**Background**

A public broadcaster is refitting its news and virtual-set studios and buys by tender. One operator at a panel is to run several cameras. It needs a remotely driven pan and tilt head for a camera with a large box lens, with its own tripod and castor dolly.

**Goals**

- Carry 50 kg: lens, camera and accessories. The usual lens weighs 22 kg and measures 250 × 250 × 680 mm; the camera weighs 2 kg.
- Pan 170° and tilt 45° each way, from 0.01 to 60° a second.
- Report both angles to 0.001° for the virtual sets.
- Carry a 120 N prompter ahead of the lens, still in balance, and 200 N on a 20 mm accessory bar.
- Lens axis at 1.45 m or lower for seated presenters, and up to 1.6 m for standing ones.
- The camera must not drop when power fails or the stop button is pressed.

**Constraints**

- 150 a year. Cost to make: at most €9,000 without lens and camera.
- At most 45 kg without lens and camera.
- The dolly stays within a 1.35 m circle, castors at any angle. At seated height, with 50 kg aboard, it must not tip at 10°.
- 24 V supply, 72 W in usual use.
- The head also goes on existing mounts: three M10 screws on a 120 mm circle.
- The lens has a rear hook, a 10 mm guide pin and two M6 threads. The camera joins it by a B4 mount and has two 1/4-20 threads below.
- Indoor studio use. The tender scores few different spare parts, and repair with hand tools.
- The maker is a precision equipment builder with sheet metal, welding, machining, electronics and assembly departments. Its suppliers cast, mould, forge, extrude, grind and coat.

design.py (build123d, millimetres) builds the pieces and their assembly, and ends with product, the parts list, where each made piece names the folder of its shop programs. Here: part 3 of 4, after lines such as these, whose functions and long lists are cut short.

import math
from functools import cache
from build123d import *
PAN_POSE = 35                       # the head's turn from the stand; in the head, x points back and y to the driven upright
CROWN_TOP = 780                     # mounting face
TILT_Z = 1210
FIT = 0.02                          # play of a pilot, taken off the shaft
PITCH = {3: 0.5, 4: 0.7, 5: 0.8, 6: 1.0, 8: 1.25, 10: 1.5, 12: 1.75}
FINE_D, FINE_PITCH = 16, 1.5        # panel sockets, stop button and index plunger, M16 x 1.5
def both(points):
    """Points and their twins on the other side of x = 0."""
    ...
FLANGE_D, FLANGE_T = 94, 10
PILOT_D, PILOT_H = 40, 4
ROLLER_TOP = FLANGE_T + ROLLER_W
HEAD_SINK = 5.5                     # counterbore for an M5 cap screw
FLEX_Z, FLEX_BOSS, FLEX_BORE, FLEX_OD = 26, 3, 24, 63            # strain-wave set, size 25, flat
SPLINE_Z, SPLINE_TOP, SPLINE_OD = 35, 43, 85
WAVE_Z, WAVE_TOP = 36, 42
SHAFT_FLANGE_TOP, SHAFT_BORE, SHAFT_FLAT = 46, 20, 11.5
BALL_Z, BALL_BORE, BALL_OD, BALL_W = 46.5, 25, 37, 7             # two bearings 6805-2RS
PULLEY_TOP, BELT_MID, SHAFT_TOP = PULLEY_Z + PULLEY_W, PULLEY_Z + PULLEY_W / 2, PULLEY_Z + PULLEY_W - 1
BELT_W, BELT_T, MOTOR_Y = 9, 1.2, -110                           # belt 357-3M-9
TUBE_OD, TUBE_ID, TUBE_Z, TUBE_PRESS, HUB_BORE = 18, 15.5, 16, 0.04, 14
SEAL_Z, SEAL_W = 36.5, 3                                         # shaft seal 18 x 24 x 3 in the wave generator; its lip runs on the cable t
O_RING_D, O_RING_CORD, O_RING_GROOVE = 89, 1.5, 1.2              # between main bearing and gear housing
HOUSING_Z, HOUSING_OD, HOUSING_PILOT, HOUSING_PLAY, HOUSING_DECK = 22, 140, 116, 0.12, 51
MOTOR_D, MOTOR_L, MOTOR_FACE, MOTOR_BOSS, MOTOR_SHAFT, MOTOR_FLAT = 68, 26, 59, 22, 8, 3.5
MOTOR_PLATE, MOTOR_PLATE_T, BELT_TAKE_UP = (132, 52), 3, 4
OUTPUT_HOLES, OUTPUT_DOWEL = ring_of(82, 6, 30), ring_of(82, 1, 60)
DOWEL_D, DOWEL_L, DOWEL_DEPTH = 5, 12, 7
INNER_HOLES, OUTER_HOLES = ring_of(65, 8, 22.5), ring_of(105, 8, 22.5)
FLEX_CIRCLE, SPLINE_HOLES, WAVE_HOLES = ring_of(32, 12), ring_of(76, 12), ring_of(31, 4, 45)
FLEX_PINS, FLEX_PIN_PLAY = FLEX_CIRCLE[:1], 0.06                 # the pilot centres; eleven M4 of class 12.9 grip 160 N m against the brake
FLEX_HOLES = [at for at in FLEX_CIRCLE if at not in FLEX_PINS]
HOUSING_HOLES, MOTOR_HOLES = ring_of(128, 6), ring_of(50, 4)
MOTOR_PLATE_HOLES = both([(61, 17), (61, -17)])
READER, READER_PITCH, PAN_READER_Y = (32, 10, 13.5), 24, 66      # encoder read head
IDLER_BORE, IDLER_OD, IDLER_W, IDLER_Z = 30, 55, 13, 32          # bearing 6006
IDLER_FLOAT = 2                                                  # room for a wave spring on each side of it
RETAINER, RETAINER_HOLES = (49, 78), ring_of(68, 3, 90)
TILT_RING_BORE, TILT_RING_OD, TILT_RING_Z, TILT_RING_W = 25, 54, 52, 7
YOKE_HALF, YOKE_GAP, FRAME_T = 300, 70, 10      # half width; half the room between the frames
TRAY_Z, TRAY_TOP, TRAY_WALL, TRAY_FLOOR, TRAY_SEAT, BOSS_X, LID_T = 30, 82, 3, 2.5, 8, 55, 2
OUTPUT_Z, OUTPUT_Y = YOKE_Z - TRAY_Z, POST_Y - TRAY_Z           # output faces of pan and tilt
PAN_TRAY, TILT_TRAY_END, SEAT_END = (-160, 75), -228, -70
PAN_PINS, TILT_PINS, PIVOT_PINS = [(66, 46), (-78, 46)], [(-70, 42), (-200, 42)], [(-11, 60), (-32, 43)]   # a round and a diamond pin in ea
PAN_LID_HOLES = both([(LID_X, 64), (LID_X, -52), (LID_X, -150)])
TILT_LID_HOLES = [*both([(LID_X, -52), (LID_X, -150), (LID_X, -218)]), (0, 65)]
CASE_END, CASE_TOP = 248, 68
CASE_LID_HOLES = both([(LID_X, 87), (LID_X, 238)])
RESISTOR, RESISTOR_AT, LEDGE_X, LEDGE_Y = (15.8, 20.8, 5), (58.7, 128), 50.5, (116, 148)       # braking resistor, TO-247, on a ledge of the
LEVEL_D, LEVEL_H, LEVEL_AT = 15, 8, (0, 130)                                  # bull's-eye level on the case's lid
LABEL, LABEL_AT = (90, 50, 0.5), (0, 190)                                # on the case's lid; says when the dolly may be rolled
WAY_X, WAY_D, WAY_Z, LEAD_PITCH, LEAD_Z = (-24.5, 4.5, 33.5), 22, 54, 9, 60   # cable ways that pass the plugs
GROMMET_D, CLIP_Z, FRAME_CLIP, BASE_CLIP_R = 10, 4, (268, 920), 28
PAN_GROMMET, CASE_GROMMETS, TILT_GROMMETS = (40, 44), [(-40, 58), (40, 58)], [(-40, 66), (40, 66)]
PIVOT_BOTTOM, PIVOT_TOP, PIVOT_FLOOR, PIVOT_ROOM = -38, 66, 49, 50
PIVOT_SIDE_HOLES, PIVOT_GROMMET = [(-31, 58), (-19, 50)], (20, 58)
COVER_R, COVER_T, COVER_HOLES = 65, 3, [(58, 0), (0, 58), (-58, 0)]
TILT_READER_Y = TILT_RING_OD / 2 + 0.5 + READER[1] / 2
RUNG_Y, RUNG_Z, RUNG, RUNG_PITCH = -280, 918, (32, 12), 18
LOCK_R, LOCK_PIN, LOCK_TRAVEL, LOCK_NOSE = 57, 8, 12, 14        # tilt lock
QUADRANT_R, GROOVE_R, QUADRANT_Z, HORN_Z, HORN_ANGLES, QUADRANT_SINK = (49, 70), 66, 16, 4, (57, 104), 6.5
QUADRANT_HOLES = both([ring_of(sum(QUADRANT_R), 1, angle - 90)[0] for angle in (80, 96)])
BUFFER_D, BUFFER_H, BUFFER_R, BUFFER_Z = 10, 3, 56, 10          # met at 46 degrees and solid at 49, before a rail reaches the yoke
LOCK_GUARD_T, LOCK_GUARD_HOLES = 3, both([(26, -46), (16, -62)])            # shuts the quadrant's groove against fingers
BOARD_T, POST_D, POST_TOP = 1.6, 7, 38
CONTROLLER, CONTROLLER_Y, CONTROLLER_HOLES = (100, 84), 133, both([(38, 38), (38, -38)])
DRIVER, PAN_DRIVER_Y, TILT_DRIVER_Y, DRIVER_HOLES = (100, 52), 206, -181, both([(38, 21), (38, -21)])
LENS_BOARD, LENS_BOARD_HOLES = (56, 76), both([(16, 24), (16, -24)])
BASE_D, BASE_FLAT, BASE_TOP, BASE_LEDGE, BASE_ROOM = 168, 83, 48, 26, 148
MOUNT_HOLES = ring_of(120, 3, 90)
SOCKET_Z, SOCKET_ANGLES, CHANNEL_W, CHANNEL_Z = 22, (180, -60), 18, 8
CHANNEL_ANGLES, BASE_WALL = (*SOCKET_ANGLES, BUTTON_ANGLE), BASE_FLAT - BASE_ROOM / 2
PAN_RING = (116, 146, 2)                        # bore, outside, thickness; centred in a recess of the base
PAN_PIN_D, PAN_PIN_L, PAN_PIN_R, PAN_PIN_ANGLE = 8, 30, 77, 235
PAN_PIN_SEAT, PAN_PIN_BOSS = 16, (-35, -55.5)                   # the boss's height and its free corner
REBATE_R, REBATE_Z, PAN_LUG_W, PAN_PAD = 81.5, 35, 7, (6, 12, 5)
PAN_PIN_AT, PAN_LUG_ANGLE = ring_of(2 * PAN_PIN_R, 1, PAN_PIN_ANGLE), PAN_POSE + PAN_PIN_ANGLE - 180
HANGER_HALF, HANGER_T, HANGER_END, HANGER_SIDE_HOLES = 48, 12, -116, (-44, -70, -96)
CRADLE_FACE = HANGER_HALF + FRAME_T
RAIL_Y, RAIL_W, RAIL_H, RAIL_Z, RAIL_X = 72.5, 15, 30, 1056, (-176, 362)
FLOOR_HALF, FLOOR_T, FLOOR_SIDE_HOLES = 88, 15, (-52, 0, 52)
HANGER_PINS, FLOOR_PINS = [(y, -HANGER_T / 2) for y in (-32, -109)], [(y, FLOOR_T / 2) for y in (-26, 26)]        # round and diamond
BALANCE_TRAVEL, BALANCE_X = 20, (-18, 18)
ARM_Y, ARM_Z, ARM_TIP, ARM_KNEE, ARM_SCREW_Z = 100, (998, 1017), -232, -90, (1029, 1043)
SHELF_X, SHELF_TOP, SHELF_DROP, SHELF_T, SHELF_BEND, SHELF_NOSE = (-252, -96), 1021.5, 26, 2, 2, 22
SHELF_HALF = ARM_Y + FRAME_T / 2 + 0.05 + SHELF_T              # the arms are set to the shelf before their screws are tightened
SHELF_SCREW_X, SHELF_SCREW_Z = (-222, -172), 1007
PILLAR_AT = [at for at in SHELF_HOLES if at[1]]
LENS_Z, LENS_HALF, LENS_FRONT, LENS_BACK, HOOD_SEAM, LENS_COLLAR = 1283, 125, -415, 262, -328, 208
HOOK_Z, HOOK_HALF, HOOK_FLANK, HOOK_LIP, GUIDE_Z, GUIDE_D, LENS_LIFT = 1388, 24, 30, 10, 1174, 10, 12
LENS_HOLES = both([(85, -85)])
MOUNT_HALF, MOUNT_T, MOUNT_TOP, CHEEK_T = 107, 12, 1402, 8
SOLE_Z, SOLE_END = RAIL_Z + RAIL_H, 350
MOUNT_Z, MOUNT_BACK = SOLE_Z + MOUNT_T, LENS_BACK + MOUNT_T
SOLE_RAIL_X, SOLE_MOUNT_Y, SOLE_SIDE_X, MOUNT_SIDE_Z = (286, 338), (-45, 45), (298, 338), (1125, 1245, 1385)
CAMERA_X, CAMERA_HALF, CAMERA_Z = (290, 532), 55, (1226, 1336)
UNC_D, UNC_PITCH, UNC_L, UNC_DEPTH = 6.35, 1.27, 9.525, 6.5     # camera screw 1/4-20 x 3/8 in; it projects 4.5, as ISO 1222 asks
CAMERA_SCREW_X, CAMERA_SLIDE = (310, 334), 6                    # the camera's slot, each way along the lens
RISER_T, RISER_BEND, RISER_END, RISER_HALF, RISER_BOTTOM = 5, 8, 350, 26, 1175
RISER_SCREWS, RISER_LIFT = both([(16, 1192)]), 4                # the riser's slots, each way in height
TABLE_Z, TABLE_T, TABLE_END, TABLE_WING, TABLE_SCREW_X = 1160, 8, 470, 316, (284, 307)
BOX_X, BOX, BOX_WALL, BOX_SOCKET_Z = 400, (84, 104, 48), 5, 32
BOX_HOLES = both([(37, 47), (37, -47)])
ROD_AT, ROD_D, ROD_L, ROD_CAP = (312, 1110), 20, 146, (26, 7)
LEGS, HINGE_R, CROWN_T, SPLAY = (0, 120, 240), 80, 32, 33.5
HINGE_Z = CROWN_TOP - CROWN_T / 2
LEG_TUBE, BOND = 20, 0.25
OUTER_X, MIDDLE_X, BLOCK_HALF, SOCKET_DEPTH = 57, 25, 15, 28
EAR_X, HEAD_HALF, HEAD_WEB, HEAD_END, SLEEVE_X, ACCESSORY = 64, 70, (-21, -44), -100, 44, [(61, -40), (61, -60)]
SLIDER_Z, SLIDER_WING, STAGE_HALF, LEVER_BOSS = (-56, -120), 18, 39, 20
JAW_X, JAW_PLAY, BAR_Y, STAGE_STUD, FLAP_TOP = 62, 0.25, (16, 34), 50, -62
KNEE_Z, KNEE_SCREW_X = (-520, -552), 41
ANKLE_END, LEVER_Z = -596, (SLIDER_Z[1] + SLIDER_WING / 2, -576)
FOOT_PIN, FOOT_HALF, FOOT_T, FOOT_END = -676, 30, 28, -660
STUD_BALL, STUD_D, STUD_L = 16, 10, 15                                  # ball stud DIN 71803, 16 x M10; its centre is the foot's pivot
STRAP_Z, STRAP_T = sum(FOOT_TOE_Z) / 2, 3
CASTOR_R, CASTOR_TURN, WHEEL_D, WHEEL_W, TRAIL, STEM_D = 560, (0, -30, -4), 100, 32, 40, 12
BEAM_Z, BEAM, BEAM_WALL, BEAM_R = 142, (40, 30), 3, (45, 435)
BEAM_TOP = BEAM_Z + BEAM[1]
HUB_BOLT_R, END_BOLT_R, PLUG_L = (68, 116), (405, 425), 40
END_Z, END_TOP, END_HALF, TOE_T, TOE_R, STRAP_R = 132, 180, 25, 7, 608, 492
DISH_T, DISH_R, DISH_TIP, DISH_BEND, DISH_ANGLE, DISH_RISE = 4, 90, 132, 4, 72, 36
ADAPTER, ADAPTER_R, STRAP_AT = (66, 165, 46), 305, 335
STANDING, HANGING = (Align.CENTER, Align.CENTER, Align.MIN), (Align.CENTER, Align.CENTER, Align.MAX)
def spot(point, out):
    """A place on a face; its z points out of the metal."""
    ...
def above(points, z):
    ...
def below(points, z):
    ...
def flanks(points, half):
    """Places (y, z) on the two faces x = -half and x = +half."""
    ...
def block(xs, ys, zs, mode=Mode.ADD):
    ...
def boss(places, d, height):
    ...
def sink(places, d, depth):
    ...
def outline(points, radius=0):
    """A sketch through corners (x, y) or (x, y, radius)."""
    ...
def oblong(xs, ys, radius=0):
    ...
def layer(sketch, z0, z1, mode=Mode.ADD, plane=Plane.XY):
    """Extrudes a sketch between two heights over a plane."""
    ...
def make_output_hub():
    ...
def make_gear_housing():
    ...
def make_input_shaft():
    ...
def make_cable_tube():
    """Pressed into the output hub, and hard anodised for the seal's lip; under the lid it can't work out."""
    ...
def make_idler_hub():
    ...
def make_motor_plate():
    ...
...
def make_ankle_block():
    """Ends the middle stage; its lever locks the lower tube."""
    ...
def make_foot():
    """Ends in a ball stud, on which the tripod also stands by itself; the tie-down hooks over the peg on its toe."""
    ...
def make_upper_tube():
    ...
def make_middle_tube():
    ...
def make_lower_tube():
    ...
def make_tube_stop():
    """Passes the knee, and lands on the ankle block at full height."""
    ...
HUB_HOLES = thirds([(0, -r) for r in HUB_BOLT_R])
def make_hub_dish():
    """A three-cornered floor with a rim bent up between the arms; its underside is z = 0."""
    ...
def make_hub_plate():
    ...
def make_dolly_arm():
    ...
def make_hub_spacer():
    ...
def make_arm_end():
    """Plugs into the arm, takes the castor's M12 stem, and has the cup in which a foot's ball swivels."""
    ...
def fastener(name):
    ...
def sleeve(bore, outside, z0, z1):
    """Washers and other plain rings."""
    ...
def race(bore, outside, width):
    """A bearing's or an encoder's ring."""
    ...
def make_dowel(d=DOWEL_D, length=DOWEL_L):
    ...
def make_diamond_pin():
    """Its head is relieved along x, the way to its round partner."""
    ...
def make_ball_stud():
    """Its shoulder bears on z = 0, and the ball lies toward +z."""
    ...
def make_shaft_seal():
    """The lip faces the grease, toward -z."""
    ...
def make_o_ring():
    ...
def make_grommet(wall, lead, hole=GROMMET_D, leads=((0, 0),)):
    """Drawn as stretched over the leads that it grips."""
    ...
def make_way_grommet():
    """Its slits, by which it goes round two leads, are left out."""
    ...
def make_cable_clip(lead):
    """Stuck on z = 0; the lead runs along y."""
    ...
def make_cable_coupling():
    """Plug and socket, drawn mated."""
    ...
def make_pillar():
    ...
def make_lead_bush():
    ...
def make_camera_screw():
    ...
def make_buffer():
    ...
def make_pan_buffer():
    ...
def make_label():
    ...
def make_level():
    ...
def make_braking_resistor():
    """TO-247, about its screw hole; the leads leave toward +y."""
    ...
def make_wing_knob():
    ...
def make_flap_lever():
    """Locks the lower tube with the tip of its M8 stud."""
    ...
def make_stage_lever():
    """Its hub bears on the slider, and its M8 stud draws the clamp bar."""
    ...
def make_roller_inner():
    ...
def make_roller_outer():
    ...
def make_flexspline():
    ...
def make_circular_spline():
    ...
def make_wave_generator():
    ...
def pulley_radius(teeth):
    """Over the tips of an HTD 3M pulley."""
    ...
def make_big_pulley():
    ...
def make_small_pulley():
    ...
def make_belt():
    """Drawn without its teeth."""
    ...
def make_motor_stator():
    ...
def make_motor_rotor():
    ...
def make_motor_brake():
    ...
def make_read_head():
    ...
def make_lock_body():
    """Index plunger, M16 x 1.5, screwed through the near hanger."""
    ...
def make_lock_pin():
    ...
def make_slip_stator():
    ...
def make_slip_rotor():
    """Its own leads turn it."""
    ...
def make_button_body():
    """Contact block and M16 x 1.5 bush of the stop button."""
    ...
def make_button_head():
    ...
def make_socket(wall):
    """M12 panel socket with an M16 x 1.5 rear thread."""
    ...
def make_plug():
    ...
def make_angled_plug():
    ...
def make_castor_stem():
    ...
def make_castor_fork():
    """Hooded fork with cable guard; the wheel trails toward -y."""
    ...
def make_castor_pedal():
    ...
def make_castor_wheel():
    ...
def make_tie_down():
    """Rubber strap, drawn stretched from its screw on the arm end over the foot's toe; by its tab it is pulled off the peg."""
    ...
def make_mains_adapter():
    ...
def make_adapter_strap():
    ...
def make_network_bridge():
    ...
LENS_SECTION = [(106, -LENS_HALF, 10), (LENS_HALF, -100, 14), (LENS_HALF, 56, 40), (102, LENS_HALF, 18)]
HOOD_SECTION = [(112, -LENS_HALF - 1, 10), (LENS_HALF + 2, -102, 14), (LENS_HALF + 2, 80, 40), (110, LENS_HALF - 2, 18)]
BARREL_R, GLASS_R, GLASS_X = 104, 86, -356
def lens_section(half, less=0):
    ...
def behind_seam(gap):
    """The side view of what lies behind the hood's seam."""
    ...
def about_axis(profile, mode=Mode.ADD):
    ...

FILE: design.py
@cache
def make_lens_body():
    with BuildPart() as lens:
        layer(lens_section(LENS_SECTION), LENS_FRONT, LENS_BACK, plane=Plane.YZ)
        layer(behind_seam(2), -150, 150, Mode.INTERSECT, Plane.XZ)
        about_axis([(LENS_FRONT, 0), (HOOD_SEAM + 2, 0), (HOOD_SEAM + 2, BARREL_R), (LENS_FRONT, BARREL_R)], Mode.SUBTRACT)
        about_axis([(HOOD_SEAM + 2, 0), (GLASS_X, 0), (GLASS_X, GLASS_R), (-372, GLASS_R), (-372, 92), (-382, 94), (-382, 98), (-392, 100), (-392, BARREL_R), (HOOD_SEAM + 2, BARREL_R)])
        seam = lens_section(LENS_SECTION, -5) - lens_section(LENS_SECTION, 3)
        for x0, x1 in ((LENS_COLLAR - 3, LENS_COLLAR), (LENS_COLLAR + 20, LENS_COLLAR + 38)):
            layer(seam, x0, x1, Mode.SUBTRACT, Plane.YZ)
        for s in (1, -1):
            for z0, z1, deep in ((-43, -41, 2), (45, 47, 2), (-88, -82, 3), (-102, -96, 4)):    # panel seams and the ribs of the skirt
                block((HOOD_SEAM, LENS_COLLAR - 1), (s * (LENS_HALF - deep), s * (LENS_HALF + 1)), (z0, z1), Mode.SUBTRACT)
            layer(outline([(-306, 106), (-288, 74), (178, 78), (166, 106)], 3), *sorted((s * 88, s * 130)), Mode.SUBTRACT, Plane.XZ)     # carrying grip
            for k in range(12):                                                            # knurled back-focus slide
                block((LENS_COLLAR + 24, LENS_COLLAR + 34), (s * 100, s * (LENS_HALF - 1 - max(0, 2.4 * k - 9))), (30 + 7 * k, 34 + 7 * k))
            boss([spot((x, s * (LENS_HALF - 4), z), (0, s, 0)) for x, z in ((140, 30), (LENS_COLLAR + 29, 14), (LENS_COLLAR + 29, -44))], 12, 8)
            boss([spot((152, s * 88, 91), (0, s, 0))], 20, 22)                             # knob at the end of the grip
            layer(oblong((-344, -328), (87, 97), 3), *sorted((s * 104, s * 118)), plane=Plane.XZ)                   # keeper of the hood catch
            layer(oblong((-196, -130), (-39, -27), 3) - oblong((-195, -131), (-38, -28), 2), *sorted((s * (LENS_HALF - 1), s * LENS_HALF)), Mode.SUBTRACT, Plane.XZ)     # service flap
            layer(oblong((-316, -256), sorted((s * 70, s * 90)), 6), -LENS_HALF - 4, -LENS_HALF)                    # front feet
        about_axis([(LENS_BACK, 0), (LENS_BACK + 10, 0), (LENS_BACK + 10, 40), (LENS_BACK, 40)])      # B4 mount
        seat, back = HOOK_Z - LENS_Z, MOUNT_BACK + 8
        layer(Pos(0, -LENS_Z) * hook_section(), LENS_BACK, back, plane=Plane.YZ)                      # hook, and its lip with a lead-in
        layer(outline([(MOUNT_BACK, seat), (MOUNT_BACK, seat - 6), (MOUNT_BACK + 3, seat - HOOK_LIP), (back, seat - HOOK_LIP), (back, seat)]), -18, 18, plane=Plane.XZ)
        with Locations(spot((LENS_BACK, 0, GUIDE_Z - LENS_Z), (1, 0, 0))):                            # guide pin
            Cylinder(GUIDE_D / 2, 7, align=STANDING)
            with Locations((0, 0, 7)):
                Cone(GUIDE_D / 2, GUIDE_D / 2 - 2, 3, align=STANDING)
        sink([spot((LENS_BACK, y, z), (1, 0, 0)) for y, z in LENS_HOLES], 6, 16)
    return lens.part


@cache
def make_lens_hood():
    with BuildPart() as hood:
        loft([Plane.YZ.offset(LENS_FRONT) * lens_section(HOOD_SECTION), Plane.YZ.offset(HOOD_SEAM + 1) * lens_section(LENS_SECTION)], ruled=True)
        layer(behind_seam(0), -150, 150, Mode.SUBTRACT, Plane.XZ)
        layer(outline([(LENS_FRONT - 1, 100), (LENS_FRONT + 16, -40), (LENS_FRONT + 24, -92), (LENS_FRONT + 19, -102), (LENS_FRONT + 24, -130), (LENS_FRONT - 1, -130)]), -150, 150, Mode.SUBTRACT, Plane.XZ)
        layer(lens_section(HOOD_SECTION, 10), LENS_FRONT - 1, -384, Mode.SUBTRACT, Plane.YZ)
        about_axis([(LENS_FRONT, 0), (HOOD_SEAM + 2, 0), (HOOD_SEAM + 2, BARREL_R), (LENS_FRONT, BARREL_R)], Mode.SUBTRACT)
        for s in (1, -1):
            block((LENS_FRONT, HOOD_SEAM), (s * (LENS_HALF - 1.5), s * (LENS_HALF + 5)), (-43, -41), Mode.SUBTRACT)
            boss([spot((-362, s * 108, 92), (0, s, 0.3))], 13, 11)                         # hood catch, and its tongue toward the seam
            layer(oblong((-362, -351), (89, 95)), *sorted((s * 106, s * 118)), plane=Plane.XZ)
    return hood.part


@cache
def make_lens_glass():
    with BuildPart() as glass:
        with BuildSketch() as section:
            with BuildLine():
                Polyline((GLASS_X - 18, 0), (GLASS_X, 0), (GLASS_X, GLASS_R), (GLASS_X - 3, GLASS_R))
                TangentArc((GLASS_X - 18, 0), (GLASS_X - 3, GLASS_R), tangent=(0, 1))
            make_face()
        revolve(axis=Axis.X)
    return glass.part


@cache
def make_camera():
    (x0, x1), (z0, z1), side = CAMERA_X, [z - LENS_Z for z in CAMERA_Z], -CAMERA_HALF
    with BuildPart() as camera:
        block(CAMERA_X, (side, -side), (z0, z1))
        fillet(camera.edges(), 7)
        about_axis([(LENS_BACK + 10, 0), (x0, 0), (x0, 40), (LENS_BACK + 10, 40)])
        handle = [(330, z1, 0), (330, 124, 8), (478, 122, 8), (470, 72, 10), (452, z1, 0)]
        layer(outline(handle), -11, 11, plane=Plane.XZ)
        layer(outline([(350, 70), (350, 103), (452, 103), (450, 70)], 6), -11, 11, Mode.SUBTRACT, Plane.XZ)
        block((388, 454), (side - 1, side + 2), (-13, 34), Mode.SUBTRACT)                  # status screen
        keys = [*[(x, z) for x in (468, 482) for z in range(-40, 41, 16)], *[(x, -26) for x in range(394, 451, 14)], *[(378, z) for z in range(-26, 31, 14)]]
        boss([spot((x, side, z), (0, -1, 0)) for x, z in keys], 8, 2)
        for x in range(494, 524, 7):                                                       # cooling slots
            for s in (1, -1):
                block((x, x + 3.5), (s * side, s * (side + 4)), (z0 + 12, z1 - 12), Mode.SUBTRACT)
        for x in range(372, 524, 12):                                                      # ribs of the top plate
            for s in (1, -1):
                block((x, x + 5), (s * 20, s * 56), (z1 - 3, z1), Mode.SUBTRACT)
        boss([spot((x1, y, z), (1, 0, 0)) for y in (-38, 0, 38) for z in (-32, -4, 24)], 11, 7)       # connectors
        sink(below([(x, 0) for x in CAMERA_SCREW_X], z0), UNC_D, UNC_DEPTH)
    return camera.part


# ================================================================ Where everything sits
HEAD = Rot(0, 0, PAN_POSE)
PAN, PAN_OUTPUT, BASE_AT = HEAD * Pos(0, 0, OUTPUT_Z), Pos(0, 0, OUTPUT_Z), Pos(0, 0, CROWN_TOP)
TILT = HEAD * Location(Plane((0, OUTPUT_Y, TILT_Z), (-1, 0, 0), (0, 1, 0)))
IDLER = Rot(0, 0, 180) * TILT
DRIVES, OUTPUTS = (PAN, TILT), (PAN_OUTPUT, TILT)
MOTORS = [at * Pos(0, MOTOR_Y) for at in DRIVES]
ARMS = [Rot(0, 0, a) for a in LEGS]
LEG_AT = [at * Pos(0, -HINGE_R, HINGE_Z) * Rot(-SPLAY, 0, 0) for at in ARMS]
CASTORS = [at * Pos(0, -CASTOR_R) * Rot(0, 0, turn - a) for at, a, turn in zip(ARMS, LEGS, CASTOR_TURN)]
LENS_AT, BOX_AT = HEAD * Pos(0, 0, LENS_Z), HEAD * Pos(BOX_X, 0, TABLE_Z - BOX[2])
BOARDS = [PAN * Pos(0, CONTROLLER_Y, POST_TOP), PAN * Pos(0, PAN_DRIVER_Y, POST_TOP) * Rot(0, 0, 180),
          TILT * Pos(0, TILT_DRIVER_Y, POST_TOP) * Rot(0, 0, 180), BOX_AT * Pos(0, 0, POST_TOP - TRAY_Z)]
READERS = [PAN * Pos(0, PAN_READER_Y, HOUSING_Z) * Rot(180, 0, 0), IDLER * Pos(0, TILT_READER_Y, PIVOT_FLOOR)]
ROD_BASE = HEAD * spot((ROD_AT[0], -MOUNT_HALF - CHEEK_T, ROD_AT[1]), (0, -1, 0))
POWER_SOCKET, DATA_SOCKET, BUTTON_AT = (BASE_AT * port for port in PORTS)
FLOOR_AT, SLIP_AT = HEAD * Pos(0, 0, RAIL_Z - FLOOR_T), PAN_OUTPUT * Pos(0, 0, TUBE_Z)


def each(frames, places):
    return [frame * place for frame in frames for place in places]


def across(x):
    """For a plate drawn flat that stands across the head, from x toward the back."""
    return HEAD * Location(Plane.YZ.offset(x))


def lengthwise(y):
    """For a plate drawn flat that stands along the head, from y toward the near side."""
    return HEAD * Location(Plane.XZ.offset(-y))


def sides(points, half):
    """Places (x, z) on the two faces y = -half and y = +half of the head."""
    return [HEAD * spot((x, side * half, z), (0, side, 0)) for side in (-1, 1) for x, z in points]


def pins(which):
    """The round (0) or diamond (1) pins in both flanks of the six blocks that set the axes; x runs from one to the other."""
    blocks = [(PAN, PAN_PINS, YOKE_GAP), (TILT, TILT_PINS, YOKE_GAP), (IDLER, PIVOT_PINS, YOKE_GAP),
              (TILT, HANGER_PINS, HANGER_HALF), (IDLER, HANGER_PINS, HANGER_HALF), (FLOOR_AT, FLOOR_PINS, HANGER_HALF)]
    return [frame * Location(Plane((side * (half - DOWEL_DEPTH), *pair[which]), Vector(0, *pair[1]) - Vector(0, *pair[0]), (side, 0, 0))) for frame, pair, half in blocks for side in (-1, 1)]


RISER_AT = [HEAD * spot((MOUNT_BACK + RISER_T, y, z), (1, 0, 0)) for y, z in RISER_SCREWS]
BALANCE_AT = each([HEAD], below([(x, y) for x in BALANCE_X for y in (-RAIL_Y, RAIL_Y)], RAIL_Z - FLOOR_T))
SHELF_AT = sides([(x, SHELF_SCREW_Z) for x in SHELF_SCREW_X], SHELF_HALF)
MOTOR_PLATE_AT = each(MOTORS, above(MOTOR_PLATE_HOLES, MOTOR_FACE + MOTOR_PLATE_T))
AT = {
    "Hub dish": [Pos(0, 0, BEAM_Z - DISH_T)], "Hub plate": [Pos(0, 0, BEAM_TOP)], "Dolly arm": ARMS, "Arm end": ARMS, "Tie-down": ARMS,
    "Hub bolt": below(HUB_HOLES, BEAM_Z - DISH_T), "Hub spacer": above(HUB_HOLES, BEAM_Z + BEAM_WALL), "End screw": each(ARMS, below([(0, -r) for r in END_BOLT_R], BEAM_Z)),
    "Castor stem": CASTORS, "Castor fork": CASTORS, "Castor pedal": CASTORS, "Castor wheel": each(CASTORS, [spot((0, -TRAIL, WHEEL_D / 2), (1, 0, 0))]),
    "Mains adapter": [ARMS[2] * Pos(0, -ADAPTER_R, BEAM_TOP)], "Adapter strap": [ARMS[2] * Pos(0, -STRAP_AT)],
    "Crown": [Pos(0, 0, CROWN_TOP - CROWN_T)], "Leg head": LEG_AT, "Leg slider": LEG_AT, "Knee block": LEG_AT, "Knee cap": LEG_AT, "Ankle block": LEG_AT, "Foot": LEG_AT,
    "Upper tube": each(LEG_AT, [Pos(x, 0) for x in (-OUTER_X, OUTER_X)]), "Middle tube": each(LEG_AT, [Pos(x, 0) for x in (-MIDDLE_X, MIDDLE_X)]), "Lower tube": LEG_AT, "Tube stop": LEG_AT,
    "Wing knob": each(LEG_AT, [Pos(x, BLOCK_HALF + 8, sum(KNEE_Z) / 2) * Rot(-90, 0, 0) for x in (-KNEE_SCREW_X, KNEE_SCREW_X)]),
    "Stage lever": each(LEG_AT, [Pos(0, -LEVER_BOSS, LEVER_Z[0]) * Rot(90, 0, 0)]), "Clamp bar": LEG_AT, "Flap lever": each(LEG_AT, [Pos(0, -LEVER_BOSS, LEVER_Z[1]) * Rot(90, 0, 180)]),
    "Hinge screw": each(LEG_AT, flanks([(0, 0)], EAR_X)), "Ball stud": each(LEG_AT, below([(0, 0)], FOOT_END)),
    "Strap screw": each(ARMS, above([(0, -STRAP_R)], END_TOP + STRAP_T)),
    "Network bridge": [LEG_AT[1]], "Bridge screw": [LEG_AT[1] * spot((-x, -BLOCK_HALF - 6, z), (0, -1, 0)) for x, z in ACCESSORY],
    "Base": [BASE_AT], "Mounting screw": below(MOUNT_HOLES, CROWN_TOP - CROWN_T + HEAD_SINK_Z), "Pan encoder ring": [BASE_AT * Pos(0, 0, BASE_LEDGE)],
    "Power socket": [POWER_SOCKET], "Data socket": [DATA_SOCKET], "Power plug": [POWER_SOCKET], "Data plug": [DATA_SOCKET],
    "Base clip": [BASE_AT * Rot(0, 0, a - 90) * Pos(0, BASE_CLIP_R, CHANNEL_Z) for a in CHANNEL_ANGLES], "Stop button body": [BUTTON_AT], "Stop button head": [BUTTON_AT],

    "Pan buffer": [BASE_AT * Rot(0, 0, PAN_LUG_ANGLE) * Pos(PAN_PIN_R, side * PAN_LUG_W / 2, (REBATE_Z + BASE_TOP) / 2) * Rot(-90 * side, 0, 0) for side in (1, -1)],
    "Pan stop pin": each([PAN], below(PAN_PIN_AT, TRAY_Z + PAN_PIN_SEAT)), "Slip ring stator": [SLIP_AT], "Slip ring rotor": [SLIP_AT],
    "Shaft seal": each(DRIVES, [Pos(0, 0, SEAL_Z)]), "Gear O-ring": each(DRIVES, [Pos(0, 0, ROLLER_TOP + O_RING_GROOVE / 2)]),
    "Round pin": pins(0), "Diamond pin": pins(1) + each(OUTPUTS, above(FLEX_PINS, FLEX_Z - DOWEL_DEPTH)),
    "Output hub": OUTPUTS, "Cable tube": OUTPUTS, "Main bearing inner ring": OUTPUTS, "Flexspline": OUTPUTS,
    "Gear housing": DRIVES, "Main bearing outer ring": DRIVES, "Circular spline": DRIVES, "Wave generator": DRIVES, "Input shaft": DRIVES, "Big pulley": DRIVES, "Belt": DRIVES,
    "Input bearing inner ring": each(DRIVES, [Pos(0, 0, BALL_Z + k * BALL_W) for k in (0, 1)]), "Input bearing outer ring": each(DRIVES, [Pos(0, 0, BALL_Z + k * BALL_W) for k in (0, 1)]),
    "Hub screw": each(OUTPUTS, below(INNER_HOLES, HEAD_SINK)), "Bearing screw": each(DRIVES, below(OUTER_HOLES, FLANGE_T + HEAD_SINK)),
    "Flexspline screw": each(OUTPUTS, above(FLEX_HOLES, FLEX_Z + FLEX_BOSS)), "Spline screw": each(DRIVES, below(SPLINE_HOLES, SPLINE_Z)),
    "Wave screw": each(DRIVES, below(WAVE_HOLES, WAVE_Z)), "Housing screw": each(DRIVES, below(HOUSING_HOLES, HOUSING_Z)),
    "Set screw": [at * spot((flat + 8, 0, BELT_MID), (1, 0, 0)) for drive, motor in zip(DRIVES, MOTORS) for at, flat in ((drive, SHAFT_FLAT), (motor, MOTOR_FLAT))],
    "Dowel": each([*OUTPUTS, IDLER], [Pos(*OUTPUT_DOWEL[0], -PILOT_H + 1)]),
    "Output screw": each([PAN_OUTPUT, TILT, IDLER], below(OUTPUT_HOLES, -HANGER_T)),
    "Pan motor stator": MOTORS[:1], "Pan motor rotor": MOTORS[:1], "Tilt motor stator": MOTORS[1:], "Tilt motor rotor": MOTORS[1:], "Tilt motor brake": MOTORS[1:], "Small pulley": MOTORS,
    "Motor plate": [at * Pos(0, 0, MOTOR_FACE) for at in MOTORS], "Motor screw": each(MOTORS, above(MOTOR_HOLES, MOTOR_FACE + MOTOR_PLATE_T)), "Motor plate screw": MOTOR_PLATE_AT,
    "Pan read head": READERS[:1], "Tilt read head": READERS[1:], "Tilt encoder ring": [IDLER * Pos(0, 0, TILT_RING_Z)],
    "Pan reader screw": each(READERS[:1], above(both([(READER_PITCH / 2, 0)]), READER[2] - 3.5)), "Tilt reader screw": each(READERS[1:], above(both([(READER_PITCH / 2, 0)]), READER[2] - 3.5)),
    "Pan housing": [PAN], "Electronics case": [PAN], "Tilt housing": [TILT], "Pivot housing": [IDLER], "Upright web": [IDLER], "Idler hub": [IDLER],
    "Idler bearing inner ring": [IDLER * Pos(0, 0, IDLER_Z)], "Idler bearing outer ring": [IDLER * Pos(0, 0, IDLER_Z)], "Wave spring": [IDLER * Pos(0, 0, z) for z in (IDLER_Z + IDLER_W, TRAY_Z)],
    "Bearing retainer": [IDLER * Pos(0, 0, TRAY_Z - LID_T)], "Retainer screw": each([IDLER], below(RETAINER_HOLES, TRAY_Z - LID_T)),
    "Pan lid": [PAN * Pos(0, 0, TRAY_TOP)], "Case lid": [PAN * Pos(0, 0, CASE_TOP)], "Tilt lid": [TILT * Pos(0, 0, TRAY_TOP)], "Pivot cover": [IDLER * Pos(0, 0, PIVOT_TOP)],
    "Lid screw": each([PAN], above(PAN_LID_HOLES, TRAY_TOP + LID_T) + above(CASE_LID_HOLES, CASE_TOP + LID_T)) + each([TILT], above(TILT_LID_HOLES, TRAY_TOP + LID_T)),
    "Cover screw": each([IDLER], above(COVER_HOLES, PIVOT_TOP + COVER_T)), "Lock quadrant": [IDLER], "Quadrant screw": each([IDLER], below(QUADRANT_HOLES, HORN_Z + QUADRANT_SINK)),
    "Buffer": [IDLER * Rot(0, 0, side * HORN_ANGLES[0]) * spot((0, -BUFFER_R, BUFFER_Z), (-side, 0, 0)) for side in (1, -1)],
    "Lock guard": [IDLER], "Guard screw": each([IDLER], above(LOCK_GUARD_HOLES, LOCK_GUARD_T)),
    "Label": [PAN * Pos(*LABEL_AT, CASE_TOP + LID_T)],
    "Braking resistor": [PAN * Pos(*RESISTOR_AT, POST_TOP)], "Resistor screw": [PAN * Pos(*RESISTOR_AT, POST_TOP + RESISTOR[2])], "Level": [PAN * Pos(*LEVEL_AT, CASE_TOP + LID_T)],
    "Grommet": [*[PAN * spot((x, CASE_END, z), (0, 1, 0)) for x, z in CASE_GROMMETS], *[TILT * spot((x, TILT_TRAY_END, z), (0, -1, 0)) for x, z in TILT_GROMMETS]],
    "Encoder grommet": [PAN * spot((PAN_GROMMET[0], PAN_TRAY[0], PAN_GROMMET[1]), (0, -1, 0)), IDLER * spot((PIVOT_GROMMET[0], PIVOT_BOTTOM, PIVOT_GROMMET[1]), (0, -1, 0))],
    "Way grommet": [PAN * Pos(x, PAN_TRAY[1] - TRAY_WALL, WAY_Z) * Rot(90, 0, 0) for x in WAY_X],
    "Frame clip": [HEAD * Location(Plane((side * YOKE_GAP, *FRAME_CLIP), (0, 1, 0), (-side, 0, 0))) for side in (-1, 1)],
    "Cable coupling": [TILT * spot((TILT_GROMMETS[0][0], TILT_TRAY_END + 14, TILT_GROMMETS[0][1]), (0, 1, 0))],
    "Lead bush": [PAN * Pos(0, PAN_READER_Y - 1, TRAY_Z + TRAY_SEAT)], "Controller board": BOARDS[:1], "Driver board": BOARDS[1:3], "Lens board": BOARDS[3:],
    "Board screw": [at * p for at, holes in zip(BOARDS, (CONTROLLER_HOLES, DRIVER_HOLES, DRIVER_HOLES, LENS_BOARD_HOLES)) for p in above(holes, BOARD_T)],
    "Yoke frame": [across(-YOKE_GAP - FRAME_T), across(YOKE_GAP)], "Rung": [HEAD * Pos(0, RUNG_Y, RUNG_Z)],
    "Frame screw": each([HEAD], flanks(FRAME_HOLES, YOKE_GAP + FRAME_T)),
    "Hanger": [TILT, IDLER], "Lock body": [IDLER * Pos(0, -LOCK_R)], "Lock pin": [IDLER * Pos(0, -LOCK_R)],
    "Cradle frame": [Rot(0, 0, 180) * across(HANGER_HALF), across(HANGER_HALF)], "Cradle floor": [FLOOR_AT],
    "Cradle screw": each([HEAD], flanks(CRADLE_HOLES, CRADLE_FACE)),
    "Prompter arm": [lengthwise(y) for y in (-ARM_Y, ARM_Y)], "Arm screw": [HEAD * spot((-HANGER_HALF, y, z), (1, 0, 0)) for y, z in ARM_HOLES],
    "Prompter shelf": [HEAD * Pos(0, 0, SHELF_TOP)], "Shelf washer": SHELF_AT, "Shelf screw": [at * Pos(0, 0, 1) for at in SHELF_AT],
    "Pillar": each([HEAD], above(PILLAR_AT, SHELF_TOP)), "Pillar screw": each([HEAD], below(PILLAR_AT, SHELF_TOP - SHELF_T)), "Cheek dowel": sides(CHEEK_DOWELS, MOUNT_HALF - DOWEL_DEPTH),
    "Rail": [HEAD * Pos(0, y, RAIL_Z) for y in (-RAIL_Y, RAIL_Y)], "Balance washer": BALANCE_AT, "Balance screw": [at * Pos(0, 0, 1.6) for at in BALANCE_AT],
    "Sole plate": [HEAD * Pos(0, 0, SOLE_Z)], "Lens mount": [across(LENS_BACK)], "Cheek": [lengthwise(-MOUNT_HALF), lengthwise(MOUNT_HALF + CHEEK_T)],
    "Sole screw": each([HEAD], below([(MOUNT_MID, y) for y in SOLE_MOUNT_Y], SOLE_Z) + above(SOLE_RAIL_HOLES, MOUNT_Z)), "Cheek screw": sides(CHEEK_HOLES, MOUNT_HALF + CHEEK_T),
    "Camera riser": [HEAD], "Riser washer": RISER_AT, "Riser screw": [at * Pos(0, 0, 1) for at in RISER_AT],
    "Accessory table": [HEAD * Pos(0, 0, TABLE_Z)], "Table screw": sides(TABLE_HOLES, MOUNT_HALF + CHEEK_T),
    "Lens box": [BOX_AT], "Box screw": each([BOX_AT], above(BOX_HOLES, BOX[2] + TABLE_T)), "Box grommet": [BOX_AT * BOX_GROMMET],
    "Payload socket": each([BOX_AT], BOX_SOCKETS), "Payload plug": [BOX_AT * Pos(BOX[0] / 2, 0, BOX_SOCKET_Z) * Rot(0, 90, 0), BOX_AT * Pos(0, BOX[1] / 2, BOX_SOCKET_Z) * Rot(-90, 0, 90)],
    "Rod": [ROD_BASE], "Rod cap": [ROD_BASE * Pos(0, 0, ROD_L)], "Rod screw": [ROD_BASE * Pos(0, 0, -CHEEK_T) * Rot(180, 0, 0), ROD_BASE * Pos(0, 0, ROD_L + 3)],
    "Lens body": [LENS_AT], "Lens hood": [LENS_AT], "Lens glass": [LENS_AT], "Lens screw": [LENS_AT * spot((MOUNT_BACK, y, z), (1, 0, 0)) for y, z in LENS_HOLES],
    "Camera": [LENS_AT], "Camera screw": each([HEAD], below([(x, 0) for x in CAMERA_SCREW_X], CAMERA_Z[0] - RISER_T)),
}


# ================================================================ Helpers for the product's lists
def every(*names):
    return [f"{name}-{k + 1}" for name in names for k in range(len(AT[name]))]


def share(k, parts, *names):
    """The k-th of equal shares of each piece's copies: one leg's, or one drive's."""
    return [copy for name in names for copy in every(name)[k * len(AT[name]) // parts:(k + 1) * len(AT[name]) // parts]]


def flank_pins(k, parts):
    """The k-th share of the round pins, and their diamond partners."""
    rounds = share(k, parts, "Round pin")
    return rounds + [pin.replace("Round", "Diamond") for pin in rounds]


def flex_pin(k):
    """The diamond pin that keys one drive's flexspline; its round partner is the hub's pilot."""
    return [every("Diamond pin")[len(AT["Round pin"]) + k]]


def point(frame, *local):
    return [round(v, 3) for v in (frame * Pos(*local)).position]


def way(frame, *local):
    return [round(v, 6) for v in (frame * Pos(*local)).position - frame.position]


def put(copies, frame=None, local=(0, 0, 1), travel=60):
    step = {"put": [copies] if isinstance(copies, str) else copies}
    return step | ({"from": way(frame, *local), "travel": travel} if frame else {})


def drive_in(copies, travel=45):
    """Steps that bring screws and the like in along their own axes, one step for each direction."""
    steps = {}
    for copy in copies:
        name, number = copy.rsplit("-", 1)
        axis = way(AT[name][int(number) - 1], 0, 0, 1)
        steps.setdefault(tuple(round(v, 3) for v in axis), {"put": [], "from": axis, "travel": travel})["put"].append(copy)
    return list(steps.values())


def thread(male, d, start, end, pitch=None):
    return {"male": male, "d": d, "pitch": pitch or PITCH[d], "from": list(start), "to": list(end)}


def listed(d, finish, through):
    return {"d": d, "finish": finish, "through": [[body, [round(v, 2) for v in at], [round(v, 4) for v in head.normalized()]] for body, at, head in through]}


def cable(d, *runs, finish="black rubber"):
    """A cable through corners, given in runs (body, frame, corners ...); each is rounded to over three diameters."""
    corners = [(body, (frame * Pos(*p)).position) for body, frame, *points in runs for p in points]
    heads = [(b[1] - a[1]).normalized() for a, b in zip(corners, corners[1:])]
    through = [(*corners[0], heads[0])]
    for (body, at), before, after in zip(corners[1:], heads, heads[1:]):
        reach = 3.1 * d * math.tan(math.radians(before.get_angle(after)) / 2)
        for entry in [(body, at - before * reach, before), (body, at + after * reach, after)] if reach > 1 else [(body, at, before + after)]:
            if (entry[1] - through[-1][1]).length > 1:
                through.append(entry)
    if (corners[-1][1] - through[-1][1]).length < 1:
        through.pop()
    through.append((*corners[-1], heads[-1]))
    return listed(d, finish, through)


def loose_cable(d, *runs, finish="black rubber"):
    """A cable that hangs free, in a smooth line through its points."""
    points = [(body, (frame * Pos(*p)).position) for body, frame, *points in runs for p in points]
    heads = [(b[1] - a[1]).normalized() for a, b in zip(points, points[1:])]
    heads = [heads[0], *(before + after for before, after in zip(heads, heads[1:])), heads[-1]]
    return listed(d, finish, [(*entry, head) for entry, head in zip(points, heads)])


def leaves(body, k, at, rise):
    """The start of a cable at a plug of board k."""
    return body, BOARDS[k], (*at, BOARD_T + 1), (*at, rise)


def reaches(body, k, at, rise):
    return body, BOARDS[k], (*at, rise), (*at, BOARD_T + 1)


UP, DOWN, BACK, FORE, FAR, NEAR = (0, 0, 1), (0, 0, -1), (1, 0, 0), (-1, 0, 0), (0, 1, 0), (0, -1, 0)
WORLD = Location()


def leg_steps(k):
    at, of = LEG_AT[k], lambda *names: share(k, 3, *names)
    return {"group": f"leg {k + 1}", "steps": [
        put(of("Leg head")), put(of("Upper tube"), at, DOWN),
        {"group": f"middle stage {k + 1}", "steps": [
            put(of("Leg slider")), put(of("Middle tube"), at, DOWN), {"group": f"lower stage {k + 1}", "steps": [put(of("Lower tube")), put(of("Tube stop"), at)]},
            put(f"@lower stage {k + 1}", at, DOWN, 560)]},
        put(f"@middle stage {k + 1}", at, DOWN, 520), put(of("Knee block"), at, DOWN, 120), put(of("Knee cap"), at, FAR), *drive_in(of("Wing knob")),
        put(of("Clamp bar"), at, FAR), *drive_in(of("Stage lever"), 70),
        put(of("Ankle block"), at, DOWN, 90), put(of("Foot"), at, DOWN), *drive_in(of("Ball stud")), *drive_in(of("Flap lever"))]}


def pin_steps(k):
    return drive_in(flank_pins(k, 6), 20)


def drive_steps(k, name):
    at, of = DRIVES[k], lambda *names: share(k, 2, *names)
    races = [[f"Input bearing {side} ring-{2 * k + n}" for side in ("inner", "outer")] for n in (1, 2)]
    return [{"group": f"{name} drive", "steps": [
                put(of("Gear housing")),
                {"group": f"{name} input", "steps": [put(of("Input shaft")), put(races[0], at), put(races[1], at)]},
                put(f"@{name} input", at, DOWN), put(of("Wave generator"), at, DOWN), *drive_in(of("Wave screw")), put(of("Shaft seal"), at, DOWN),
                put(of("Circular spline"), at, DOWN), *drive_in(of("Spline screw")), put(of("Gear O-ring"), at, DOWN),
                {"group": f"{name} output", "steps": [put(of("Output hub")), put(f"Dowel-{k + 1}", at, DOWN), put(of("Main bearing inner ring", "Main bearing outer ring"), at, UP, 80),
                                                      *drive_in(of("Hub screw")), *drive_in(flex_pin(k)), put(of("Flexspline"), at), *drive_in(of("Flexspline screw"))]},
                put(f"@{name} output", at, DOWN, 80), *drive_in(of("Bearing screw")), put(of("Big pulley"), at), *drive_in(of("Set screw")[:1]), put(of("Cable tube"), at, UP, 70)]},
            put(f"@{name} drive", at, DOWN, 80), *drive_in(of("Housing screw")),
            {"group": f"{name} motor", "steps": [put([c for c in every(*AT) if c.lower().startswith(f"{name} motor")]), put(of("Motor plate"), at), *drive_in(of("Motor screw")),
                                                 put(of("Small pulley"), at), *drive_in(of("Set screw")[1:])]},
            put(f"@{name} motor", at, UP, 80), *drive_in(of("Motor plate screw")), {"put": of("Belt"), "in_place": "wound"}]


if __name__ == "__main__":
    assembly = Compound(children=[
        AT["Hub dish"][0] * make_hub_dish(),  # Hub dish-1
        AT["Hub plate"][0] * make_hub_plate(),  # Hub plate-1
        *[at * make_dolly_arm() for at in AT["Dolly arm"]],  # Dolly arm
        *[at * make_arm_end() for at in AT["Arm end"]],  # Arm end
        *[at * make_tie_down() for at in AT["Tie-down"]],  # Tie-down
        *[at * fastener("Hub bolt") for at in AT["Hub bolt"]],  # Hub bolt
        *[at * make_hub_spacer() for at in AT["Hub spacer"]],  # Hub spacer
        *[at * fastener("End screw") for at in AT["End screw"]],  # End screw
        *[at * make_castor_stem() for at in AT["Castor stem"]],  # Castor stem
        *[at * make_castor_fork() for at in AT["Castor fork"]],  # Castor fork
        *[at * make_castor_pedal() for at in AT["Castor pedal"]],  # Castor pedal
        *[at * make_castor_wheel() for at in AT["Castor wheel"]],  # Castor wheel
        AT["Mains adapter"][0] * make_mains_adapter(),  # Mains adapter-1
        AT["Adapter strap"][0] * make_adapter_strap(),  # Adapter strap-1
        AT["Crown"][0] * make_crown(),  # Crown-1
        *[at * make_leg_head() for at in AT["Leg head"]],  # Leg head
        *[at * make_leg_slider() for at in AT["Leg slider"]],  # Leg slider
        *[at * make_knee_block() for at in AT["Knee block"]],  # Knee block
        *[at * make_knee_cap() for at in AT["Knee cap"]],  # Knee cap
        *[at * make_ankle_block() for at in AT["Ankle block"]],  # Ankle block
        *[at * make_foot() for at in AT["Foot"]],  # Foot
        *[at * make_upper_tube() for at in AT["Upper tube"]],  # Upper tube
        *[at * make_middle_tube() for at in AT["Middle tube"]],  # Middle tube
        *[at * make_lower_tube() for at in AT["Lower tube"]],  # Lower tube
        *[at * make_tube_stop() for at in AT["Tube stop"]],  # Tube stop
        *[at * make_wing_knob() for at in AT["Wing knob"]],  # Wing knob
        *[at * make_flap_lever() for at in AT["Flap lever"]],  # Flap lever
        *[at * make_stage_lever() for at in AT["Stage lever"]],  # Stage lever
        *[at * make_clamp_bar() for at in AT["Clamp bar"]],  # Clamp bar
        *[at * fastener("Hinge screw") for at in AT["Hinge screw"]],  # Hinge screw
        *[at * make_ball_stud() for at in AT["Ball stud"]],  # Ball stud
        *[at * fastener("Strap screw") for at in AT["Strap screw"]],  # Strap screw
        AT["Network bridge"][0] * make_network_bridge(),  # Network bridge-1
        *[at * fastener("Bridge screw") for at in AT["Bridge screw"]],  # Bridge screw
        AT["Base"][0] * make_base(),  # Base-1
        *[at * fastener("Mounting screw") for at in AT["Mounting screw"]],  # Mounting screw
        AT["Pan encoder ring"][0] * race(*PAN_RING),  # Pan encoder ring-1
        AT["Power socket"][0] * make_socket(BASE_WALL),  # Power socket-1
        AT["Data socket"][0] * make_socket(BASE_WALL),  # Data socket-1
        AT["Power plug"][0] * make_plug(),  # Power plug-1
        AT["Data plug"][0] * make_angled_plug(),  # Data plug-1
        *[at * make_cable_clip(4) for at in AT["Base clip"]],  # Base clip
        AT["Stop button body"][0] * make_button_body(),  # Stop button body-1
        AT["Stop button head"][0] * make_button_head(),  # Stop button head-1
        *[at * make_pan_buffer() for at in AT["Pan buffer"]],  # Pan buffer
        AT["Pan stop pin"][0] * make_dowel(PAN_PIN_D, PAN_PIN_L),  # Pan stop pin-1
        AT["Slip ring stator"][0] * make_slip_stator(),  # Slip ring stator-1
        AT["Slip ring rotor"][0] * make_slip_rotor(),  # Slip ring rotor-1
        *[at * make_shaft_seal() for at in AT["Shaft seal"]],  # Shaft seal
        *[at * make_o_ring() for at in AT["Gear O-ring"]],  # Gear O-ring
        *[at * make_dowel() for at in AT["Round pin"]],  # Round pin
        *[at * make_diamond_pin() for at in AT["Diamond pin"]],  # Diamond pin
        *[at * make_output_hub() for at in AT["Output hub"]],  # Output hub
        *[at * make_cable_tube() for at in AT["Cable tube"]],  # Cable tube
        *[at * make_roller_inner() for at in AT["Main bearing inner ring"]],  # Main bearing inner ring
        *[at * make_flexspline() for at in AT["Flexspline"]],  # Flexspline
        *[at * make_gear_housing() for at in AT["Gear housing"]],  # Gear housing
        *[at * make_roller_outer() for at in AT["Main bearing outer ring"]],  # Main bearing outer ring
        *[at * make_circular_spline() for at in AT["Circular spline"]],  # Circular spline
        *[at * make_wave_generator() for at in AT["Wave generator"]],  # Wave generator
        *[at * make_input_shaft() for at in AT["Input shaft"]],  # Input shaft
        *[at * make_big_pulley() for at in AT["Big pulley"]],  # Big pulley
        *[at * make_belt() for at in AT["Belt"]],  # Belt
        *[at * race(BALL_BORE, 28.8, BALL_W) for at in AT["Input bearing inner ring"]],  # Input bearing inner ring
        *[at * race(28.9, BALL_OD, BALL_W) for at in AT["Input bearing outer ring"]],  # Input bearing outer ring
        *[at * fastener("Hub screw") for at in AT["Hub screw"]],  # Hub screw
        *[at * fastener("Bearing screw") for at in AT["Bearing screw"]],  # Bearing screw
        *[at * fastener("Flexspline screw") for at in AT["Flexspline screw"]],  # Flexspline screw
        *[at * fastener("Spline screw") for at in AT["Spline screw"]],  # Spline screw
        *[at * fastener("Wave screw") for at in AT["Wave screw"]],  # Wave screw
        *[at * fastener("Housing screw") for at in AT["Housing screw"]],  # Housing screw
        *[at * fastener("Set screw") for at in AT["Set screw"]],  # Set screw
        *[at * make_dowel() for at in AT["Dowel"]],  # Dowel
        *[at * fastener("Output screw") for at in AT["Output screw"]],  # Output screw
        AT["Pan motor stator"][0] * make_motor_stator(),  # Pan motor stator-1
        AT["Pan motor rotor"][0] * make_motor_rotor(),  # Pan motor rotor-1
        AT["Tilt motor stator"][0] * make_motor_stator(),  # Tilt motor stator-1
        AT["Tilt motor rotor"][0] * make_motor_rotor(),  # Tilt motor rotor-1
        AT["Tilt motor brake"][0] * make_motor_brake(),  # Tilt motor brake-1
        *[at * make_small_pulley() for at in AT["Small pulley"]],  # Small pulley
        *[at * make_motor_plate() for at in AT["Motor plate"]],  # Motor plate
        *[at * fastener("Motor screw") for at in AT["Motor screw"]],  # Motor screw
        *[at * fastener("Motor plate screw") for at in AT["Motor plate screw"]],  # Motor plate screw
        AT["Pan read head"][0] * make_read_head(),  # Pan read head-1
        AT["Tilt read head"][0] * make_read_head(),  # Tilt read head-1
        AT["Tilt encoder ring"][0] * race(TILT_RING_BORE, TILT_RING_OD, TILT_RING_W),  # Tilt encoder ring-1
        *[at * fastener("Pan reader screw") for at in AT["Pan reader screw"]],  # Pan reader screw
        *[at * fastener("Tilt reader screw") for at in AT["Tilt reader screw"]],  # Tilt reader screw
        AT["Pan housing"][0] * make_pan_housing(),  # Pan housing-1
        AT["Electronics case"][0] * make_electronics_case(),  # Electronics case-1
        AT["Tilt housing"][0] * make_tilt_housing(),  # Tilt housing-1
        AT["Pivot housing"][0] * make_pivot_housing(),  # Pivot housing-1
        AT["Upright web"][0] * make_upright_web(),  # Upright web-1
        AT["Idler hub"][0] * make_idler_hub(),  # Idler hub-1
        AT["Idler bearing inner ring"][0] * race(IDLER_BORE, 38, IDLER_W),  # Idler bearing inner ring-1
        AT["Idler bearing outer ring"][0] * race(38.1, IDLER_OD - FIT, IDLER_W),  # Idler bearing outer ring-1
        *[at * sleeve(47, IDLER_OD - 1, 0, IDLER_FLOAT) for at in AT["Wave spring"]],  # Wave spring
        AT["Bearing retainer"][0] * make_bearing_retainer(),  # Bearing retainer-1
        *[at * fastener("Retainer screw") for at in AT["Retainer screw"]],  # Retainer screw
        AT["Pan lid"][0] * make_pan_lid(),  # Pan lid-1
        AT["Case lid"][0] * make_case_lid(),  # Case lid-1
        AT["Tilt lid"][0] * make_tilt_lid(),  # Tilt lid-1
        AT["Pivot cover"][0] * make_pivot_cover(),  # Pivot cover-1
        *[at * fastener("Lid screw") for at in AT["Lid screw"]],  # Lid screw
        *[at * fastener("Cover screw") for at in AT["Cover screw"]],  # Cover screw
        AT["Lock quadrant"][0] * make_lock_quadrant(),  # Lock quadrant-1
        *[at * fastener("Quadrant screw") for at in AT["Quadrant screw"]],  # Quadrant screw
        *[at * make_buffer() for at in AT["Buffer"]],  # Buffer
        AT["Lock guard"][0] * make_lock_guard(),  # Lock guard-1
        *[at * fastener("Guard screw") for at in AT["Guard screw"]],  # Guard screw
        AT["Label"][0] * make_label(),  # Label-1
        AT["Braking resistor"][0] * make_braking_resistor(),  # Braking resistor-1
        AT["Resistor screw"][0] * fastener("Resistor screw"),  # Resistor screw-1
        AT["Level"][0] * make_level(),  # Level-1
        *[at * make_grommet(TRAY_WALL, 5) for at in AT["Grommet"]],  # Grommet
        *[at * make_grommet(TRAY_WALL, 4) for at in AT["Encoder grommet"]],  # Encoder grommet
        *[at * make_way_grommet() for at in AT["Way grommet"]],  # Way grommet
        *[at * make_cable_clip(5) for at in AT["Frame clip"]],  # Frame clip
        AT["Cable coupling"][0] * make_cable_coupling(),  # Cable coupling-1
        AT["Lead bush"][0] * make_lead_bush(),  # Lead bush-1
        AT["Controller board"][0] * make_controller_board(),  # Controller board-1
        *[at * make_driver_board() for at in AT["Driver board"]],  # Driver board
        AT["Lens board"][0] * make_lens_board(),  # Lens board-1
        *[at * fastener("Board screw") for at in AT["Board screw"]],  # Board screw
        *[at * make_yoke_frame() for at in AT["Yoke frame"]],  # Yoke frame
        AT["Rung"][0] * make_rung(),  # Rung-1
        *[at * fastener("Frame screw") for at in AT["Frame screw"]],  # Frame screw
        *[at * make_hanger() for at in AT["Hanger"]],  # Hanger
        AT["Lock body"][0] * make_lock_body(),  # Lock body-1
        AT["Lock pin"][0] * make_lock_pin(),  # Lock pin-1
        *[at * make_cradle_frame() for at in AT["Cradle frame"]],  # Cradle frame
        AT["Cradle floor"][0] * make_cradle_floor(),  # Cradle floor-1
        *[at * fastener("Cradle screw") for at in AT["Cradle screw"]],  # Cradle screw
        *[at * make_prompter_arm() for at in AT["Prompter arm"]],  # Prompter arm
        *[at * fastener("Arm screw") for at in AT["Arm screw"]],  # Arm screw
        AT["Prompter shelf"][0] * make_prompter_shelf(),  # Prompter shelf-1
        *[at * sleeve(5.3, 10, 0, 1) for at in AT["Shelf washer"]],  # Shelf washer
        *[at * fastener("Shelf screw") for at in AT["Shelf screw"]],  # Shelf screw
        *[at * make_pillar() for at in AT["Pillar"]],  # Pillar
        *[at * fastener("Pillar screw") for at in AT["Pillar screw"]],  # Pillar screw
        *[at * make_dowel() for at in AT["Cheek dowel"]],  # Cheek dowel
        *[at * make_rail() for at in AT["Rail"]],  # Rail
        *[at * sleeve(6.4, 12, 0, 1.6) for at in AT["Balance washer"]],  # Balance washer
        *[at * fastener("Balance screw") for at in AT["Balance screw"]],  # Balance screw
        AT["Sole plate"][0] * make_sole_plate(),  # Sole plate-1
        AT["Lens mount"][0] * make_lens_mount(),  # Lens mount-1
        *[at * make_cheek() for at in AT["Cheek"]],  # Cheek
        *[at * fastener("Sole screw") for at in AT["Sole screw"]],  # Sole screw
        *[at * fastener("Cheek screw") for at in AT["Cheek screw"]],  # Cheek screw
        AT["Camera riser"][0] * make_camera_riser(),  # Camera riser-1
        *[at * fastener("Riser screw") for at in AT["Riser screw"]],  # Riser screw
        *[at * sleeve(5.3, 10, 0, 1) for at in AT["Riser washer"]],  # Riser washer
        AT["Accessory table"][0] * make_accessory_table(),  # Accessory table-1
        *[at * fastener("Table screw") for at in AT["Table screw"]],  # Table screw
        AT["Lens box"][0] * make_lens_box(),  # Lens box-1
        *[at * fastener("Box screw") for at in AT["Box screw"]],  # Box screw

        AT["Box grommet"][0] * make_grommet(BOX_WALL, 5),  # Box grommet-1
        *[at * make_socket(BOX_WALL) for at in AT["Payload socket"]],  # Payload socket
        *[at * make_angled_plug() for at in AT["Payload plug"]],  # Payload plug
        AT["Rod"][0] * make_rod(),  # Rod-1
        AT["Rod cap"][0] * make_rod_cap(),  # Rod cap-1
        *[at * fastener("Rod screw") for at in AT["Rod screw"]],  # Rod screw
        AT["Lens body"][0] * make_lens_body(),  # Lens body-1
        AT["Lens hood"][0] * make_lens_hood(),  # Lens hood-1
        AT["Lens glass"][0] * make_lens_glass(),  # Lens glass-1
        *[at * fastener("Lens screw") for at in AT["Lens screw"]],  # Lens screw
        AT["Camera"][0] * make_camera(),  # Camera-1
        *[at * make_camera_screw() for at in AT["Camera screw"]],  # Camera screw
    ])

    BLACK, STEEL = "#1b1c1e anodised aluminium", "blackened steel"
    MADE = {"aluminium 6061-T6": ["Hub plate", "Arm end", "Crown", "Leg head", "Leg slider", "Knee block", "Knee cap", "Ankle block", "Foot", "Base", "Output hub", "Gear housing",
                                  "Idler hub", "Pan housing", "Electronics case", "Tilt housing", "Pivot housing", "Upright web", "Yoke frame", "Rung", "Hanger", "Cradle frame",
                                  "Cradle floor", "Prompter arm", "Rail", "Sole plate", "Lens mount", "Cheek", "Accessory table", "Lens box", "Rod", "Rod cap",
                                  "Lock quadrant", "Tube stop", "Hub spacer", "Cable tube", "Clamp bar"],
            "aluminium 6063-T6": ["Dolly arm", "Upper tube", "Middle tube", "Lower tube"],
            "aluminium 5052-H32": ["Hub dish", "Motor plate", "Pan lid", "Case lid", "Tilt lid", "Pivot cover", "Bearing retainer", "Prompter shelf", "Camera riser", "Lock guard"],
            "alloy steel 42CrMo4": ["Input shaft"], "FR4": ["Controller board", "Driver board", "Lens board"]}
    LOOK = {"Rod cap": "aluminium", "Hub spacer": "aluminium", "Cable tube": "#55524a anodised aluminium", "Input shaft": STEEL, "Controller board": "green", "Driver board": "green", "Lens board": "green"}
    REDUCER, ROLLER = "strain wave reducer, flat component set size 25, 100:1, 47 N m", "crossed-roller bearing RU85, sealed, preloaded"
    MOTOR = "flat brushless servo motor 24 V 55 W, 0.25 N m at 2100 rpm, with Hall sensors and encoder"
    CASTOR, LOCK, LENS = "studio swivel castor 100 mm with brake and cable guard, M12 stem", "index plunger M16x1.5, pin 8, with rest position", "broadcast box lens with servo zoom, focus and iris, 12 V 2 A, B4 mount"
    SLIP_RING, BUTTON = "capsule slip ring, 24 ways of 2 A, gold contacts", "emergency stop button M16x1.5, latching, two break contacts 24 V 3 A"
    PAN_ENCODER, TILT_ENCODER = "absolute magnetic ring encoder 146 mm, 21 bit, 5 V", "absolute magnetic ring encoder 54 mm, 21 bit, 5 V"

    def unit(name, grams, finish=STEEL, material="steel", **more):
        return {"bought": name, "grams": grams, "finish": finish, "material": material, **more}

    motor_threads = [thread(False, 4, (x, y, MOTOR_FACE), (x, y, MOTOR_FACE - 6.5)) for x, y in MOTOR_HOLES]
    coupling = [thread(False, 12, (0, 0, 5), (0, 0, 14), 1)]

    def socket(name, wall):
        return unit(name, 22, "nickel", "brass", threads=[thread(True, FINE_D, (0, 0, 0), (0, 0, -wall), FINE_PITCH), thread(True, 12, (0, 0, 4), (0, 0, 14), 1)])

    def pulley(teeth, bore, grams):
        return unit(f"timing pulley HTD 3M, {teeth} teeth, for 9 mm belt, bore {bore}", grams, "aluminium", "aluminium",
                    threads=[thread(False, 4, (pulley_radius(teeth) - 1.2, 0, BELT_MID), (bore / 2, 0, BELT_MID))])

    BOUGHT = {
        "Castor stem": unit(CASTOR, 110, threads=[thread(True, STEM_D, (0, 0, END_Z), (0, 0, END_Z + 20))]), "Castor fork": unit(CASTOR, 420, "#222324 plastic", "PA6-GF30"),
        "Castor pedal": unit(CASTOR, 40, "#4a463f plastic", "PA6-GF30"), "Castor wheel": unit(CASTOR, 260, "black plastic", "PA6"),
        "Tie-down": unit("tripod foot tie-down strap with eye and pull tab", 9, "black rubber", "rubber"), "Adapter strap": unit("hook-and-loop strap 16 mm", 6, "black fabric", "fabric"),
        "Mains adapter": unit("desktop mains adapter 24 V 10 A 240 W, 16 A for 5 s, double insulated", 660, "#1d1f23 plastic", "PC"),
        "Network bridge": unit("serial to Ethernet bridge with video pass-through 24 V 3 W", 260, "black paint", "aluminium"),
        "Wing knob": unit("wing screw M5x20", 9, "black plastic", threads=[thread(True, 5, (0, 0, 0), (0, 0, -20))]),
        "Flap lever": unit("clamp lever with M8 stud and brass tip", 60, "#33312e paint", "zinc", threads=[thread(True, 8, (0, 0, 2), (0, 0, LEG_TUBE / 2 - LEVER_BOSS))]),
        "Stage lever": unit("clamp lever with M8x50 stud", 80, "#33312e paint", "zinc", threads=[thread(True, 8, (0, 0, 0), (0, 0, -STAGE_STUD))]),
        "Ball stud": unit("ball stud DIN 71803, ball 16, M10", 33, threads=[thread(True, STUD_D, (0, 0, 0), (0, 0, -STUD_L))]),
        "Dowel": {"bought": "ISO2338 5x12"}, "Cheek dowel": {"bought": "ISO2338 5x12"}, "Round pin": {"bought": "ISO2338 5x12"},
        "Diamond pin": unit("diamond locating pin 5x12, hardened and ground, shank m6", 2, "steel"),
        "Pan stop pin": unit("dowel pin ISO 8734 8x30, hardened and ground, m6", 12, "steel"),
        "Gear O-ring": {"bought": "ORING 89x1.5"}, "Shaft seal": unit("radial shaft seal 18x24x3, NBR", 1, "black rubber", "NBR rubber"),
        "Slip ring stator": unit(SLIP_RING, 9, "black plastic", "PBT"), "Slip ring rotor": unit(SLIP_RING, 5, "black plastic", "PBT"),
        "Stop button body": unit(BUTTON, 9, "#d8b51c plastic", "PA6", threads=[thread(True, FINE_D, (0, 0, 0), (0, 0, -BASE_WALL), FINE_PITCH)]),
        "Stop button head": unit(BUTTON, 6, "#c0281e plastic", "PA6"), "Level": unit("bull's-eye spirit level 15x8", 2, "#b9cf5a plastic", "PMMA"),
        "Braking resistor": unit("thick-film resistor TO-247, insulated, 6.8 ohm, for pulses of 100 W", 6, "black plastic", "epoxy"),
        "Shelf washer": {"bought": "ISO7089 M5"}, "Riser washer": {"bought": "ISO7089 M5"}, "Balance washer": {"bought": "ISO7089 M6"},
        "Power socket": socket("M12 L-coded panel socket, 4 poles, 63 V 16 A", BASE_WALL), "Data socket": socket("M12 A-coded panel socket, 8 poles", BASE_WALL),
        "Payload socket": socket("M12 panel socket, 12 poles", BOX_WALL),
        "Power plug": unit("M12 L-coded cable plug 63 V 16 A", 30, "black plastic", "PA6", threads=coupling),
        "Data plug": unit("M12 angled cable plug, 8 poles", 24, "#35568f plastic", "PA6", threads=coupling),
        "Payload plug": unit("M12 angled cable plug, 12 poles", 24, "black plastic", "PA6", threads=coupling),
